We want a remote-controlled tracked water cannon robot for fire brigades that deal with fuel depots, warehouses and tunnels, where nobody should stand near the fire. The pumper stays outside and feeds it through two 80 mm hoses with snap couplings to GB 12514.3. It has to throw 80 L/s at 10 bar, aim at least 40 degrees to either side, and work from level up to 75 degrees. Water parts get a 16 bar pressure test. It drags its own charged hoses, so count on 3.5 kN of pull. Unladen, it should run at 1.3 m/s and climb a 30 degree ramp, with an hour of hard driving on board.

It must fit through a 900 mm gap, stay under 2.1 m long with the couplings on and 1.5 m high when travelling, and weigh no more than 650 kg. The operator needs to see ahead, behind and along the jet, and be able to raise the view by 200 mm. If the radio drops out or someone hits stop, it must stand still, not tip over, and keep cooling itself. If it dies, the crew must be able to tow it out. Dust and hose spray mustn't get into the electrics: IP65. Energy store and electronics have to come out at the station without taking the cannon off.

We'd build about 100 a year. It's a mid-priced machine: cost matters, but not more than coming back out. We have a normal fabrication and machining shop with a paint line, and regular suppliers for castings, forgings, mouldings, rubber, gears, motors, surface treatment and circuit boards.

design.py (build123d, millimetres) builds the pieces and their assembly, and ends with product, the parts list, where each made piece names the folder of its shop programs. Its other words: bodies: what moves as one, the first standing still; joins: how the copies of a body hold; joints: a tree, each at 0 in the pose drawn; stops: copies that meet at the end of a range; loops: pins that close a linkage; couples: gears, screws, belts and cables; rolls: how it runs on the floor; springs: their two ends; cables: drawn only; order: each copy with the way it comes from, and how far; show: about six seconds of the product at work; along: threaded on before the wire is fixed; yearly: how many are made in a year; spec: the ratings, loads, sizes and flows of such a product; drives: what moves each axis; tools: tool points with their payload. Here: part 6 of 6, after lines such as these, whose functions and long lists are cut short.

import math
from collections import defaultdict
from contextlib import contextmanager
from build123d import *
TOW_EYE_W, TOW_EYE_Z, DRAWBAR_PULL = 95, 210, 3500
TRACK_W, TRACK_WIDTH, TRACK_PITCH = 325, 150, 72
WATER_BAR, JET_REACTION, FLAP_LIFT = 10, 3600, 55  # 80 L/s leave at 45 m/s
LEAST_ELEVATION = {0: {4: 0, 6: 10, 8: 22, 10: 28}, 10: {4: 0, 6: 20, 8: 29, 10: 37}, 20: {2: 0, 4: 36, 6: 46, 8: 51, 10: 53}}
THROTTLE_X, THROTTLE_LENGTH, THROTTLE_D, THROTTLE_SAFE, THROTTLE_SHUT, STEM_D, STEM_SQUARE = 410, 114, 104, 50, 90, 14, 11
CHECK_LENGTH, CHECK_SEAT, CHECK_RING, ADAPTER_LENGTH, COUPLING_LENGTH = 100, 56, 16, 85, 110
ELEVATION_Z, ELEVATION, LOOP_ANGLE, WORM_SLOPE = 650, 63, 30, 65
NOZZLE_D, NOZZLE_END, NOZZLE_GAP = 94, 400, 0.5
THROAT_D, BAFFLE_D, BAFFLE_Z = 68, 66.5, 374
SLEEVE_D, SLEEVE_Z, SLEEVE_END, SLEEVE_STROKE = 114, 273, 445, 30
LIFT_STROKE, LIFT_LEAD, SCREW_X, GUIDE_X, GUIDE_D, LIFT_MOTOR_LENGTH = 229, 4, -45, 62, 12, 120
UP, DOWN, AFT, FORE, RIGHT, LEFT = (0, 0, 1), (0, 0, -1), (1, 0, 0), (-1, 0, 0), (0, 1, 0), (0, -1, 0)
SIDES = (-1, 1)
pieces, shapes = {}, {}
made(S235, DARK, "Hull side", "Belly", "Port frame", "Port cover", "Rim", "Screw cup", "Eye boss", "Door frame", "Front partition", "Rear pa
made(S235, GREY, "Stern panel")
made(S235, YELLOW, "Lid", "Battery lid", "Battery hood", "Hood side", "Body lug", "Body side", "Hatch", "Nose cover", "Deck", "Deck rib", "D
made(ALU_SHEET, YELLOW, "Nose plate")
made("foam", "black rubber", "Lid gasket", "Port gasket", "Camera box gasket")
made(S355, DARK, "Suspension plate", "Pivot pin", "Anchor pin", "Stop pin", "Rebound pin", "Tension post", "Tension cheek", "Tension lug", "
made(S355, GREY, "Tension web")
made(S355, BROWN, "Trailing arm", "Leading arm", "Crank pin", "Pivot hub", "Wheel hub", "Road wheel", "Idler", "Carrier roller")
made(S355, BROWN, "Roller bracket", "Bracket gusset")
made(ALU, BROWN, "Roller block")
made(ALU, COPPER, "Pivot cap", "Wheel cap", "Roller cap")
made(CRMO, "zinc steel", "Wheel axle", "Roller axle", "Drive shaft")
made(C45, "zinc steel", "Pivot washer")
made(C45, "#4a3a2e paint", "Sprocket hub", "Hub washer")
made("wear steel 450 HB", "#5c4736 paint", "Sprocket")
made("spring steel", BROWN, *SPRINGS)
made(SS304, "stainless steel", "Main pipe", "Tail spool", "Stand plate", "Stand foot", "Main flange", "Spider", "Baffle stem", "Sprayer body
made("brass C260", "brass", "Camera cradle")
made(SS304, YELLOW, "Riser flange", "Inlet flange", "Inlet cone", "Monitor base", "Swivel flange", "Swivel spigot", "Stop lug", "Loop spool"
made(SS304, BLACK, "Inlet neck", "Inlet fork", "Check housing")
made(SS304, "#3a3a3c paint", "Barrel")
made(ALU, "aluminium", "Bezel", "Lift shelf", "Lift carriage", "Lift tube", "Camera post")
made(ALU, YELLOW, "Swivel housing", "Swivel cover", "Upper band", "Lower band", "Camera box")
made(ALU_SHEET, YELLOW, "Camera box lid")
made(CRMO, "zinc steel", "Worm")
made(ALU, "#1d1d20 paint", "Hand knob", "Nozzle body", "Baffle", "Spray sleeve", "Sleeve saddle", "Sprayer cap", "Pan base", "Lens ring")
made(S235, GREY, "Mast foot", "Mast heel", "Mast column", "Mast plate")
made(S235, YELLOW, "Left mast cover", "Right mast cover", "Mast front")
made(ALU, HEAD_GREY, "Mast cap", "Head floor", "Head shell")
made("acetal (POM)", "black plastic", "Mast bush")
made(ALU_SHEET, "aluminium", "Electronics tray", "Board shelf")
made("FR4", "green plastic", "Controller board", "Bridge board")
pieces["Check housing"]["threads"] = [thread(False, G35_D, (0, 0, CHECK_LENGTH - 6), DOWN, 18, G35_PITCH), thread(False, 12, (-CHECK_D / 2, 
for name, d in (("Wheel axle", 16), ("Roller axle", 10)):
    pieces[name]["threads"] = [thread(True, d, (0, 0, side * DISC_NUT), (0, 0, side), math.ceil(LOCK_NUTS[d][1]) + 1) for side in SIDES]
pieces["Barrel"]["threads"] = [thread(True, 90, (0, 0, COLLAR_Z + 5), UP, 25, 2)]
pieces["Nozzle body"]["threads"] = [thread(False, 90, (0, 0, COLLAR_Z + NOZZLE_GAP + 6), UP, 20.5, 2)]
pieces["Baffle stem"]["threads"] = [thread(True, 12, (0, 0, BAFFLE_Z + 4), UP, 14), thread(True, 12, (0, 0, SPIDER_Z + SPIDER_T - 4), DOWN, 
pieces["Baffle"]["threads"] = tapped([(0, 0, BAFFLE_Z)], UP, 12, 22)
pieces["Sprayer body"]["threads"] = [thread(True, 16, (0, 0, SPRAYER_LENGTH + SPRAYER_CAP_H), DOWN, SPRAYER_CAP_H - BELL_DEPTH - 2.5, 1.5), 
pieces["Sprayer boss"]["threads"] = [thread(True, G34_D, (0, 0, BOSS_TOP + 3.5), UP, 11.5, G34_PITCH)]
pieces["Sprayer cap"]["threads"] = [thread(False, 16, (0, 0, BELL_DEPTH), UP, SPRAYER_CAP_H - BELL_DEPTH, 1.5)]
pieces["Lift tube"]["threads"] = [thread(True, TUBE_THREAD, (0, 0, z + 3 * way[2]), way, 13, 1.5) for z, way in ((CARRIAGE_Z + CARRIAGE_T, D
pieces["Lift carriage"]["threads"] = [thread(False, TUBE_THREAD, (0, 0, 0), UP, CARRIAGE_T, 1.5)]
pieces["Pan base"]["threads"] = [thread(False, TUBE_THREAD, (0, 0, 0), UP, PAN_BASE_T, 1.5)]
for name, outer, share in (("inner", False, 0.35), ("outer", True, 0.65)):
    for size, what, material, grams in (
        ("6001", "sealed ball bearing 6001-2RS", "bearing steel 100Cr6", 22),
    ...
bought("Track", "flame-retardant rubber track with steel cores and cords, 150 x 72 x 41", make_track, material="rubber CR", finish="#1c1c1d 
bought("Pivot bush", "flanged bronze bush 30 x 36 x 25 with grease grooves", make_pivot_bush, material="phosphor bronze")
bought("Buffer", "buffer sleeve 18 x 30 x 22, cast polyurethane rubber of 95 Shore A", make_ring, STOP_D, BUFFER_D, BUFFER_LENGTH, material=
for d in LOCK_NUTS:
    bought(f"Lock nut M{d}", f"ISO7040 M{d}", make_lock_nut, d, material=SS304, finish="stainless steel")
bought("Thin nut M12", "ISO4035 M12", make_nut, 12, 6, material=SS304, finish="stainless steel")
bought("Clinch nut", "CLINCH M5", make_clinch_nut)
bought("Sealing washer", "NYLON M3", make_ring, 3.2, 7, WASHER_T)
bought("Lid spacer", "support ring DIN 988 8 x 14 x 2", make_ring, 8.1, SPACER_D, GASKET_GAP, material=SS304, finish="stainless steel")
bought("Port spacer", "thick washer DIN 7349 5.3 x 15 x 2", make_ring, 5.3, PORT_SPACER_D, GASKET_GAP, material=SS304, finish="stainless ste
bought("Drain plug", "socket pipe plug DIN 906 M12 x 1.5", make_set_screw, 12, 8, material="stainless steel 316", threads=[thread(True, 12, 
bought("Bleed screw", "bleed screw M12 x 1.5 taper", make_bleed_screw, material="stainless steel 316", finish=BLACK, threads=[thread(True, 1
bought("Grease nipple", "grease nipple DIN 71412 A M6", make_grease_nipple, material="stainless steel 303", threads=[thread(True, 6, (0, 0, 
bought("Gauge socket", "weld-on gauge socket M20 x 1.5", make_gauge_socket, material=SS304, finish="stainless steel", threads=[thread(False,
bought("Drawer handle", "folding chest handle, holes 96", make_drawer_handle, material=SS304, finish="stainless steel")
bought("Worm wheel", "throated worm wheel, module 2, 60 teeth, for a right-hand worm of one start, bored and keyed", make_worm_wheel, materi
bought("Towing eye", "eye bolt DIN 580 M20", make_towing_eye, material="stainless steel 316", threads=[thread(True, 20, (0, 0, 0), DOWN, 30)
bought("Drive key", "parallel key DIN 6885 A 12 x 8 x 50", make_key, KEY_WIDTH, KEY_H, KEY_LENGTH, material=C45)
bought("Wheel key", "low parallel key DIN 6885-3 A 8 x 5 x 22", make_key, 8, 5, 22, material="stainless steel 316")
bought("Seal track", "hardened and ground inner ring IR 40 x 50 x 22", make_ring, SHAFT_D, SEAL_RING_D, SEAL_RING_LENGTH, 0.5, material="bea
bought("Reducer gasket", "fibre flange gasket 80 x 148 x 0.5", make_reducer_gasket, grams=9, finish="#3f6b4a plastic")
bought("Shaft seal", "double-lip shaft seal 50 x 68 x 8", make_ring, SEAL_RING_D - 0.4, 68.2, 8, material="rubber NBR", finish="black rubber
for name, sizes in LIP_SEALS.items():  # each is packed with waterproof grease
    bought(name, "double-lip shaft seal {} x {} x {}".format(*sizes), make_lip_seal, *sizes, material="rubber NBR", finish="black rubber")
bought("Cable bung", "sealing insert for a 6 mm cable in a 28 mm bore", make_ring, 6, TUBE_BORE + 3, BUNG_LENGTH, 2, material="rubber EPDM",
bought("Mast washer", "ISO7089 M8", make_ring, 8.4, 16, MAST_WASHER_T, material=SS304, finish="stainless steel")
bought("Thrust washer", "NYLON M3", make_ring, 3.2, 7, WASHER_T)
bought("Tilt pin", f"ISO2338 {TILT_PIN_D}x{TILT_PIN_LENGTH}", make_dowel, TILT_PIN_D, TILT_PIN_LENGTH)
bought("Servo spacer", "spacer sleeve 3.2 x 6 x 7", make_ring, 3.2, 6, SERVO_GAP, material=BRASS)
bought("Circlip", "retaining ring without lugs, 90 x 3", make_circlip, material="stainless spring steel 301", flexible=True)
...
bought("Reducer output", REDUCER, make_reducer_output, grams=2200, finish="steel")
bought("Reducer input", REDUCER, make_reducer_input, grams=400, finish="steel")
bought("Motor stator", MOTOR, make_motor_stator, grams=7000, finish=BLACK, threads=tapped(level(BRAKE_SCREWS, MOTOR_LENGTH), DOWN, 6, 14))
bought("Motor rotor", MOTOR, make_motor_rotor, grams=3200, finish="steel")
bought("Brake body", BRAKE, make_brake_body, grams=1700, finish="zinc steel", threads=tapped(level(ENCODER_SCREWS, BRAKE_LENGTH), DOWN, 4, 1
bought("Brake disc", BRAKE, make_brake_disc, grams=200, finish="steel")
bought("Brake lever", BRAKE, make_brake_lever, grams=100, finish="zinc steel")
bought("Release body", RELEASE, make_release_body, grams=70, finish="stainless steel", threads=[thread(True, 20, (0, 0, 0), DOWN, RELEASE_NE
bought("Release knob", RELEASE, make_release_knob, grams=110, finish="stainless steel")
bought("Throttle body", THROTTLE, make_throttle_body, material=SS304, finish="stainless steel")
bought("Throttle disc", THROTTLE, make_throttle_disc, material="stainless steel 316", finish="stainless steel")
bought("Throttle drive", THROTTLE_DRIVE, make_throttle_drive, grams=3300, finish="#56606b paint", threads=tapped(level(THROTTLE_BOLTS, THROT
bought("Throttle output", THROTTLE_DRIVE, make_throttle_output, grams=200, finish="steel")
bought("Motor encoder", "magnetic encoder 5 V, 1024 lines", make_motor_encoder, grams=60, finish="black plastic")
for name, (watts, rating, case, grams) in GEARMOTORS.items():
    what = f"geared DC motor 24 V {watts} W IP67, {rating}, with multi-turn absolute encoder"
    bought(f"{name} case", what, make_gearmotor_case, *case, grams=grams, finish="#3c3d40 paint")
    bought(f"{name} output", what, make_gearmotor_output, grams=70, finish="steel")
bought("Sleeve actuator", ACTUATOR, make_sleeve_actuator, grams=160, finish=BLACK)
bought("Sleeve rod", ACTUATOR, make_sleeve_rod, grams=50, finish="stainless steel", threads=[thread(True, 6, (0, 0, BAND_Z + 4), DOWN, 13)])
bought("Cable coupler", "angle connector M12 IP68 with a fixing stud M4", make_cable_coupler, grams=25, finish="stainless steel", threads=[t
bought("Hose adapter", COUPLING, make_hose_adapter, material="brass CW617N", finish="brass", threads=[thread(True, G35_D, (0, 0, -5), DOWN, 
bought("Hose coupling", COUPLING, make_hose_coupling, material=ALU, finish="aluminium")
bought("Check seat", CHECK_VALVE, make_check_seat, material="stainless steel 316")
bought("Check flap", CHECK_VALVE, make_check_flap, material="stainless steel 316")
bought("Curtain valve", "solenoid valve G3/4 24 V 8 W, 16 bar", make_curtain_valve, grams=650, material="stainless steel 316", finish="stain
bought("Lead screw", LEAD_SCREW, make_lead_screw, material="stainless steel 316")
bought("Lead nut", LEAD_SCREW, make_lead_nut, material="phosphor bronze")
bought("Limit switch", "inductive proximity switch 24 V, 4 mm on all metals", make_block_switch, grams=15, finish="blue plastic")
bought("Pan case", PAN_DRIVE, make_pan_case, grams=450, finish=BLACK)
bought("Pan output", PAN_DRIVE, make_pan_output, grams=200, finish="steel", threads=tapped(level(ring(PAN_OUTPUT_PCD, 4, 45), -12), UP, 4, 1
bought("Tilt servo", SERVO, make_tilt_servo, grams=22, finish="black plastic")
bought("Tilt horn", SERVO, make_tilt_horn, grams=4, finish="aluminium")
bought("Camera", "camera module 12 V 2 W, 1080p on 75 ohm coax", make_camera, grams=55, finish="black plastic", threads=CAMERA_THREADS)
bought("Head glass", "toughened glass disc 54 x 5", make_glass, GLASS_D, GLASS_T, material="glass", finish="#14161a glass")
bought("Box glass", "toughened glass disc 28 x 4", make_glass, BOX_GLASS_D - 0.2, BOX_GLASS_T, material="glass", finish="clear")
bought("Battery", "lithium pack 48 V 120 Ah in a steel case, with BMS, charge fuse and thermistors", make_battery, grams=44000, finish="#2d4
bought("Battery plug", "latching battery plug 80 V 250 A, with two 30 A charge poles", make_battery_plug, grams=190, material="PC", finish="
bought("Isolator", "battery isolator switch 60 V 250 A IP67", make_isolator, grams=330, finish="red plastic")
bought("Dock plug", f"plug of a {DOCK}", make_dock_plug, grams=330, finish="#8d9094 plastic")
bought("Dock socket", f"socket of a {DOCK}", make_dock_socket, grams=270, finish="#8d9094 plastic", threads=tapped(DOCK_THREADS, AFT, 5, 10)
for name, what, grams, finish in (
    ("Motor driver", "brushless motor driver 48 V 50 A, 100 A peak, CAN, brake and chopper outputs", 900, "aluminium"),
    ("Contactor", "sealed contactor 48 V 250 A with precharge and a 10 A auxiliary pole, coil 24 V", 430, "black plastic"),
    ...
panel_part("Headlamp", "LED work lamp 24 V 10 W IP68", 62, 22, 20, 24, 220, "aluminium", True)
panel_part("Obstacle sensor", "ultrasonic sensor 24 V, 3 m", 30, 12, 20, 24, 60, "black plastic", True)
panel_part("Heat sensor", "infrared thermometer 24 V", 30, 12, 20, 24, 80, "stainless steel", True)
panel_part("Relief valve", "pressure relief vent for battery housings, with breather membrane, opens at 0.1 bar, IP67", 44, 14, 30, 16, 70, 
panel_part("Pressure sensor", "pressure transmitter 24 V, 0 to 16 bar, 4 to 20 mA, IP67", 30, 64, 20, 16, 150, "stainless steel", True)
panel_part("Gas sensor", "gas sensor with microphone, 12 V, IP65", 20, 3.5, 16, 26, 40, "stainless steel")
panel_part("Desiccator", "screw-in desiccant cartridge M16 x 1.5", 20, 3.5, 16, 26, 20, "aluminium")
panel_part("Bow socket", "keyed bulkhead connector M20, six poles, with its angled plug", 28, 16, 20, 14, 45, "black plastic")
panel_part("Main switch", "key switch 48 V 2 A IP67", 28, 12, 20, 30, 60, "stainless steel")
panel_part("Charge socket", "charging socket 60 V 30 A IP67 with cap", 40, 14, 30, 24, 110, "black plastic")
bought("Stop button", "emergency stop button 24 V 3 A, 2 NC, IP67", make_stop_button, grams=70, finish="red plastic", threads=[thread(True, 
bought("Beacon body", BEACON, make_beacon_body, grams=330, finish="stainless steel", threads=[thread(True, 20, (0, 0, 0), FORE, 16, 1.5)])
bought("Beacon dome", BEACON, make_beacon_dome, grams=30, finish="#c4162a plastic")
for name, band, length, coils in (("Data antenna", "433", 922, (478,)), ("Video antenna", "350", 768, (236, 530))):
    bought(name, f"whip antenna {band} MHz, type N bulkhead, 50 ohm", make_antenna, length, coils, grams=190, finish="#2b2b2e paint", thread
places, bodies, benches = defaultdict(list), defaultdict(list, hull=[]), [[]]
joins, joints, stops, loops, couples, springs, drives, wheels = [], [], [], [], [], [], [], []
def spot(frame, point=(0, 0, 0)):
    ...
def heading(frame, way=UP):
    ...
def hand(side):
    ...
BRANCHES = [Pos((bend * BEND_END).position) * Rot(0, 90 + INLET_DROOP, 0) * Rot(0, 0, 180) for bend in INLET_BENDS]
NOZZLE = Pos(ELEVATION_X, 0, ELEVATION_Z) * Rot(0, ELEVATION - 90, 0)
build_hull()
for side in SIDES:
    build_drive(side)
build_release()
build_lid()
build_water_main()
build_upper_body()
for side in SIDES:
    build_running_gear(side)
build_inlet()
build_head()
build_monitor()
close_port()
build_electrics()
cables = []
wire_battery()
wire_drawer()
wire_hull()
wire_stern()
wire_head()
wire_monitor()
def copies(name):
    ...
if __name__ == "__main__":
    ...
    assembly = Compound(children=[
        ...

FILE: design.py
        *copies("Drive shaft"),  # Drive shaft
        *copies("Bearing 6208 inner"),  # Bearing 6208 inner
        *copies("Bearing 6208 outer"),  # Bearing 6208 outer
        *copies("Seal track"),  # Seal track
        *copies("Bearing cartridge"),  # Bearing cartridge
        *copies("Shaft seal"),  # Shaft seal
        *copies("O ring 95x2.5"),  # O ring 95x2.5
        *copies("Drive key"),  # Drive key
        *copies("Screw M10x35"),  # Screw M10x35
        *copies("Release body"),  # Release body
        *copies("Release knob"),  # Release knob
        *copies("Brake resistor"),  # Brake resistor
        *copies("Screw M6x12"),  # Screw M6x12
        *copies("Dock socket"),  # Dock socket
        *copies("Screw M5x12"),  # Screw M5x12
        *copies("Lid gasket"),  # Lid gasket
        *copies("Lid spacer"),  # Lid spacer
        *copies("Lid"),  # Lid
        *copies("Body lug"),  # Body lug
        *copies("Gland for 10"),  # Gland for 10
        *copies("Gland for 6"),  # Gland for 6
        *copies("Gland for 8"),  # Gland for 8
        *copies("Junction box"),  # Junction box
        *copies("Screw M5x10"),  # Screw M5x10
        *copies("Screw M8x16"),  # Screw M8x16
        *copies("Riser flange"),  # Riser flange
        *copies("Main elbow"),  # Main elbow
        *copies("Main pipe"),  # Main pipe
        *copies("Throttle body"),  # Throttle body
        *copies("Throttle disc"),  # Throttle disc
        *copies("Tail spool"),  # Tail spool
        *copies("Main flange"),  # Main flange
        *copies("Gauge socket"),  # Gauge socket
        *copies("Stand plate"),  # Stand plate
        *copies("Stand foot"),  # Stand foot
        *copies("Screw M8x30"),  # Screw M8x30
        *copies("Pressure sensor"),  # Pressure sensor
        *copies("Throttle drive"),  # Throttle drive
        *copies("Throttle output"),  # Throttle output
        *copies("Bolt M8x20"),  # Bolt M8x20
        *copies("Deck"),  # Deck
        *copies("Tail wall"),  # Tail wall
        *copies("Deck rib"),  # Deck rib
        *copies("Deck doubler"),  # Deck doubler
        *copies("Left shoulder"),  # Left shoulder
        *copies("Body side"),  # Body side
        *copies("Clinch nut"),  # Clinch nut
        *copies("Right shoulder"),  # Right shoulder
        *copies("Grommet 36"),  # Grommet 36
        *copies("Data antenna"),  # Data antenna
        *copies("Panel nut M16"),  # Panel nut M16
        *copies("Video antenna"),  # Video antenna
        *copies("Main switch"),  # Main switch
        *copies("Charge socket"),  # Charge socket
        *copies("Beacon body"),  # Beacon body
        *copies("Beacon dome"),  # Beacon dome
        *copies("Mast column"),  # Mast column
        *copies("Mast foot"),  # Mast foot
        *copies("Mast plate"),  # Mast plate
        *copies("Mast heel"),  # Mast heel
        *copies("Limit switch"),  # Limit switch
        *copies("Screw M3x8"),  # Screw M3x8
        *copies("Lift shelf"),  # Lift shelf
        *copies("Bearing 6001 inner"),  # Bearing 6001 inner
        *copies("Bearing 6001 outer"),  # Bearing 6001 outer
        *copies("Lift gearmotor case"),  # Lift gearmotor case
        *copies("Lift gearmotor output"),  # Lift gearmotor output
        *copies("Screw M5x16"),  # Screw M5x16
        *copies("Sunk screw M5x12"),  # Sunk screw M5x12
        *copies("Lift carriage"),  # Lift carriage
        *copies("Guide bush"),  # Guide bush
        *copies("Lead nut"),  # Lead nut
        *copies("Screw M4x16"),  # Screw M4x16
        *copies("Stop collar"),  # Stop collar
        *copies("Guide rod"),  # Guide rod
        *copies("Set screw M6x8"),  # Set screw M6x8
        *copies("Lead screw"),  # Lead screw
        *copies("Lift tube"),  # Lift tube
        *copies("Cable bung"),  # Cable bung
        *copies("Set screw M6x12"),  # Set screw M6x12
        *copies("Mast cap"),  # Mast cap
        *copies("Mast bush"),  # Mast bush
        *copies("Screw bush"),  # Screw bush
        *copies("Screw M6x40"),  # Screw M6x40
        *copies("Right mast cover"),  # Right mast cover
        *copies("Mast front"),  # Mast front
        *copies("Stop button"),  # Stop button
        *copies("Left mast cover"),  # Left mast cover
        *copies("Button screw M4x6"),  # Button screw M4x6
        *copies("Mast washer"),  # Mast washer
        *copies("Button screw M6x12"),  # Button screw M6x12
        *copies("Hatch"),  # Hatch
        *copies("Button screw M5x8"),  # Button screw M5x8
        *copies("Suspension plate"),  # Suspension plate
        *copies("Pivot pin"),  # Pivot pin
        *copies("Anchor pin"),  # Anchor pin
        *copies("Stop pin"),  # Stop pin
        *copies("Tension web"),  # Tension web
        *copies("Roller bracket"),  # Roller bracket
        *copies("Bracket gusset"),  # Bracket gusset
        *copies("Tension post"),  # Tension post
        *copies("Tension cheek"),  # Tension cheek
        *copies("Tension lug"),  # Tension lug
        *copies("Bolt M12x65"),  # Bolt M12x65
        *copies("Thin nut M12"),  # Thin nut M12
        *copies("Buffer"),  # Buffer
        *copies("Roller block"),  # Roller block
        *copies("Roller axle"),  # Roller axle
        *copies("Roller seal"),  # Roller seal
        *copies("Carrier roller"),  # Carrier roller
        *copies("Lock nut M10"),  # Lock nut M10
        *copies("Roller cap"),  # Roller cap
        *copies("Button screw M4x14"),  # Button screw M4x14
        *copies("Trailing arm"),  # Trailing arm
        *copies("Crank pin"),  # Crank pin
        *copies("Pivot hub"),  # Pivot hub
        *copies("Wheel hub"),  # Wheel hub
        *copies("Pivot bush"),  # Pivot bush
        *copies("O ring 42x3.5"),  # O ring 42x3.5
        *copies("Wheel axle"),  # Wheel axle
        *copies("Bearing 6204 inner"),  # Bearing 6204 inner
        *copies("Bearing 6204 outer"),  # Bearing 6204 outer
        *copies("Wheel seal"),  # Wheel seal
        *copies("Road wheel"),  # Road wheel
        *copies("Lock nut M16"),  # Lock nut M16
        *copies("Wheel cap"),  # Wheel cap
        *copies("Pivot washer"),  # Pivot washer
        *copies("Sunk screw M8x20"),  # Sunk screw M8x20
        *copies("Pivot cap"),  # Pivot cap
        *copies("Button screw M4x12"),  # Button screw M4x12
        *copies("Grease nipple"),  # Grease nipple
        *copies("Rebound pin"),  # Rebound pin
        *copies("Screw M10x120"),  # Screw M10x120
        *copies("Trailing spring"),  # Trailing spring
        *copies("Leading arm"),  # Leading arm
        *copies("Leading spring"),  # Leading spring
        *copies("Idler slider"),  # Idler slider
        *copies("Idler"),  # Idler
        *copies("Clamp plate"),  # Clamp plate
        *copies("Bolt M12x35"),  # Bolt M12x35
        *copies("Screw M10x20"),  # Screw M10x20
        *copies("Sprocket hub"),  # Sprocket hub
        *copies("Sprocket"),  # Sprocket
        *copies("Screw M10x30"),  # Screw M10x30
        *copies("Hub washer"),  # Hub washer
        *copies("Bolt M12x30"),  # Bolt M12x30
        *copies("Track"),  # Track
        *copies("Inlet cone"),  # Inlet cone

        *copies("Inlet neck"),  # Inlet neck
        *copies("Inlet flange"),  # Inlet flange
        *copies("Inlet fork"),  # Inlet fork
        *copies("Inlet bend"),  # Inlet bend
        *copies("Check housing"),  # Check housing
        *copies("O ring 84x3.5"),  # O ring 84x3.5
        *copies("Bleed screw"),  # Bleed screw
        *copies("Check seat"),  # Check seat
        *copies("Check flap"),  # Check flap
        *copies("Drain plug"),  # Drain plug
        *copies("Hose adapter"),  # Hose adapter
        *copies("Hose coupling"),  # Hose coupling
        *copies("O ring 96x3.5"),  # O ring 96x3.5
        *copies("Head floor"),  # Head floor
        *copies("Pan seal"),  # Pan seal
        *copies("Pan case"),  # Pan case
        *copies("Pan output"),  # Pan output
        *copies("Screw M4x12"),  # Screw M4x12
        *copies("Camera post"),  # Camera post
        *copies("Camera"),  # Camera
        *copies("Screw M3x14"),  # Screw M3x14
        *copies("Sealing washer"),  # Sealing washer
        *copies("Screw M3x16"),  # Screw M3x16
        *copies("Video hub"),  # Video hub
        *copies("Screw M3x10"),  # Screw M3x10
        *copies("Gas sensor"),  # Gas sensor
        *copies("Desiccator"),  # Desiccator
        *copies("Head shell"),  # Head shell
        *copies("O ring 186x2.5"),  # O ring 186x2.5
        *copies("Tilt bracket"),  # Tilt bracket
        *copies("Camera cradle"),  # Camera cradle
        *copies("Sunk screw M3x8"),  # Sunk screw M3x8
        *copies("Thrust washer"),  # Thrust washer
        *copies("Tilt pin"),  # Tilt pin
        *copies("Servo spacer"),  # Servo spacer
        *copies("Tilt servo"),  # Tilt servo
        *copies("Tilt horn"),  # Tilt horn
        *copies("Screw M3x12"),  # Screw M3x12
        *copies("Bezel"),  # Bezel
        *copies("Head glass"),  # Head glass
        *copies("O ring 49x2.5"),  # O ring 49x2.5
        *copies("Pan base"),  # Pan base
        *copies("O ring 40x2"),  # O ring 40x2
        *copies("Screw M4x20"),  # Screw M4x20
        *copies("Swivel spigot"),  # Swivel spigot
        *copies("Stop lug"),  # Stop lug
        *copies("Monitor elbow"),  # Monitor elbow
        *copies("Loop bend"),  # Loop bend
        *copies("Loop spool"),  # Loop spool
        *copies("Sprayer boss"),  # Sprayer boss
        *copies("Return bend"),  # Return bend
        *copies("Swivel flange"),  # Swivel flange
        *copies("Swivel cover"),  # Swivel cover
        *copies("O ring 97x2.5"),  # O ring 97x2.5
        *copies("Screw M6x8"),  # Screw M6x8
        *copies("Bearing K09013 inner"),  # Bearing K09013 inner
        *copies("Bearing K09013 outer"),  # Bearing K09013 outer
        *copies("Wheel key"),  # Wheel key
        *copies("Worm wheel"),  # Worm wheel
        *copies("Bearing 6818 inner"),  # Bearing 6818 inner
        *copies("Bearing 6818 outer"),  # Bearing 6818 outer
        *copies("Circlip"),  # Circlip
        *copies("Swivel housing"),  # Swivel housing
        *copies("Bearing 6002 inner"),  # Bearing 6002 inner
        *copies("Bearing 6002 outer"),  # Bearing 6002 outer
        *copies("Monitor base"),  # Monitor base
        *copies("Screw M6x80"),  # Screw M6x80
        *copies("Barrel"),  # Barrel
        *copies("Worm"),  # Worm
        *copies("Slow gearmotor case"),  # Slow gearmotor case
        *copies("Slow gearmotor output"),  # Slow gearmotor output
        *copies("Worm seal"),  # Worm seal
        *copies("Hand knob"),  # Hand knob
        *copies("Set screw M6x16"),  # Set screw M6x16
        *copies("O ring 86x3.5"),  # O ring 86x3.5
        *copies("Baffle stem"),  # Baffle stem
        *copies("Spider"),  # Spider
        *copies("Lock nut M12"),  # Lock nut M12
        *copies("Nozzle body"),  # Nozzle body
        *copies("Baffle"),  # Baffle
        *copies("O ring 89x2.5"),  # O ring 89x2.5
        *copies("Camera box"),  # Camera box
        *copies("Lower band"),  # Lower band
        *copies("Box glass"),  # Box glass
        *copies("Lens ring"),  # Lens ring
        *copies("Gland for 14"),  # Gland for 14
        *copies("Camera box gasket"),  # Camera box gasket
        *copies("Camera box lid"),  # Camera box lid
        *copies("Upper band"),  # Upper band
        *copies("Screw M6x25"),  # Screw M6x25
        *copies("Spray sleeve"),  # Spray sleeve
        *copies("Sleeve actuator"),  # Sleeve actuator
        *copies("Sleeve rod"),  # Sleeve rod
        *copies("Screw M3x25"),  # Screw M3x25
        *copies("Sleeve saddle"),  # Sleeve saddle
        *copies("Screw M4x18"),  # Screw M4x18
        *copies("Cable coupler"),  # Cable coupler
        *copies("Lock nut M6"),  # Lock nut M6
        *copies("O ring 22x2.5"),  # O ring 22x2.5
        *copies("Curtain valve"),  # Curtain valve
        *copies("Sprayer body"),  # Sprayer body
        *copies("Sprayer cap"),  # Sprayer cap
        *copies("Bolt M10x25"),  # Bolt M10x25
        *copies("Gearmotor case"),  # Gearmotor case
        *copies("Gearmotor output"),  # Gearmotor output
        *copies("Port cover"),  # Port cover
        *copies("Port gasket"),  # Port gasket
        *copies("Port spacer"),  # Port spacer
        *copies("Electronics tray"),  # Electronics tray
        *copies("Motor driver"),  # Motor driver
        *copies("Contactor"),  # Contactor
        *copies("Terminal block"),  # Terminal block
        *copies("Dock plug"),  # Dock plug
        *copies("Post"),  # Post
        *copies("Board shelf"),  # Board shelf
        *copies("Converter"),  # Converter
        *copies("Data radio"),  # Data radio
        *copies("Video radio"),  # Video radio
        *copies("Board spacer"),  # Board spacer
        *copies("Controller board"),  # Controller board
        *copies("Screw M3x6"),  # Screw M3x6
        *copies("Bridge board"),  # Bridge board
        *copies("Front partition"),  # Front partition
        *copies("Drawer handle"),  # Drawer handle
        *copies("Screw M5x8"),  # Screw M5x8
        *copies("Bow socket"),  # Bow socket
        *copies("Grommet 50"),  # Grommet 50
        *copies("Battery"),  # Battery
        *copies("Main fuse"),  # Main fuse
        *copies("Isolator"),  # Isolator
        *copies("Screw M5x40"),  # Screw M5x40
        *copies("Battery plug"),  # Battery plug
        *copies("Battery lid"),  # Battery lid
        *copies("Battery hood"),  # Battery hood
        *copies("Hood side"),  # Hood side
        *copies("Nose cover"),  # Nose cover
        *copies("Nose plate"),  # Nose plate
        *copies("Sunk screw M5x16"),  # Sunk screw M5x16
    ])

product = {
    "name": "Tracked firefighting robot with water monitor",
    "yearly": 100,
    "pieces": {name: words for name, words in pieces.items() if name in places},
    "bodies": dict(bodies),
    "joins": joins,
    "joints": joints,
    "stops": stops,
    "loops": loops,
    "couples": couples,
    "springs": springs,
    "drives": drives,
    "cables": cables,
    "rolls": {"along": list(FORE), "wheels": wheels, "driven_by": wheels[0][0]},
    "tools": [{"on": "Spray sleeve-1", "at": spot(NOZZLE, (0, 0, SLEEVE_END)), "payload_kg": 2.5}],  # it carries no load but the water in its barrel; recoil and hose drag stand under loads
    "order": benches[0],
    "show": [
        {"move": {"left sprocket": 240, "right sprocket": 240}, "seconds": 1},
        {"move": {"lift": LIFT_STROKE, "pan": 60, "throttle": THROTTLE_SAFE, "elevation": LEAST_ELEVATION[0][WATER_BAR] - ELEVATION}, "seconds": 1.5},
        {"move": {"slew": 40, "elevation": -ELEVATION, "sleeve": -SLEEVE_STROKE, "pan": -60, "tilt": 20}, "seconds": 1.5},
        {"move": {"slew": -40, "elevation": 10, "sleeve": 0, "tilt": -20}, "seconds": 1.5},
        {"move": {"throttle": 0, "slew": 0}, "seconds": 0.8},
    ],
    "spec": {
        "grams": 520000,
        "size": [None, 2 * TRACK_W + TRACK_WIDTH, None],
        "volts": 48,
        "watts": 4500,
        "ip": 65,
        "flows": [  # the narrowest way is the ring gap round the baffle
            {"of": "water", "bar": WATER_BAR, "in": spot(branch, (0, 0, CHECK_LENGTH + ADAPTER_LENGTH + COUPLING_LENGTH - 5)), "out": spot(NOZZLE, (0, 0, SLEEVE_END - 20)), "open": {f"{hand(side)} check flap": FLAP_LIFT}, "shut": {f"{hand(side)} check flap": FLAP_LIFT, "throttle": THROTTLE_SHUT}, "bore": (NOZZLE_D - BAFFLE_D) / 2}
            for side, branch in zip(SIDES, BRANCHES)
        ],
        "loads": [
            *[{"in": name, "bar": 1.6 * WATER_BAR} for name in ("Main pipe-1", "Inlet fork-1", "Loop spool-1", "Nozzle body-1")],
            {"on": "Nozzle body-1", "newtons": JET_REACTION, "way": heading(NOZZLE, DOWN), "at": spot(NOZZLE, (0, 0, NOZZLE_END))},
            *[{"on": f"Towing eye-{k}", "newtons": DRAWBAR_PULL, "way": list(AFT)} for k in (1, 2)],
        ],
        "work": [{"drive": "lift screw", "by": "motor", "out": "lift", "travel": LIFT_STROKE, "newtons": 100, "rated": 270}],
    },
}
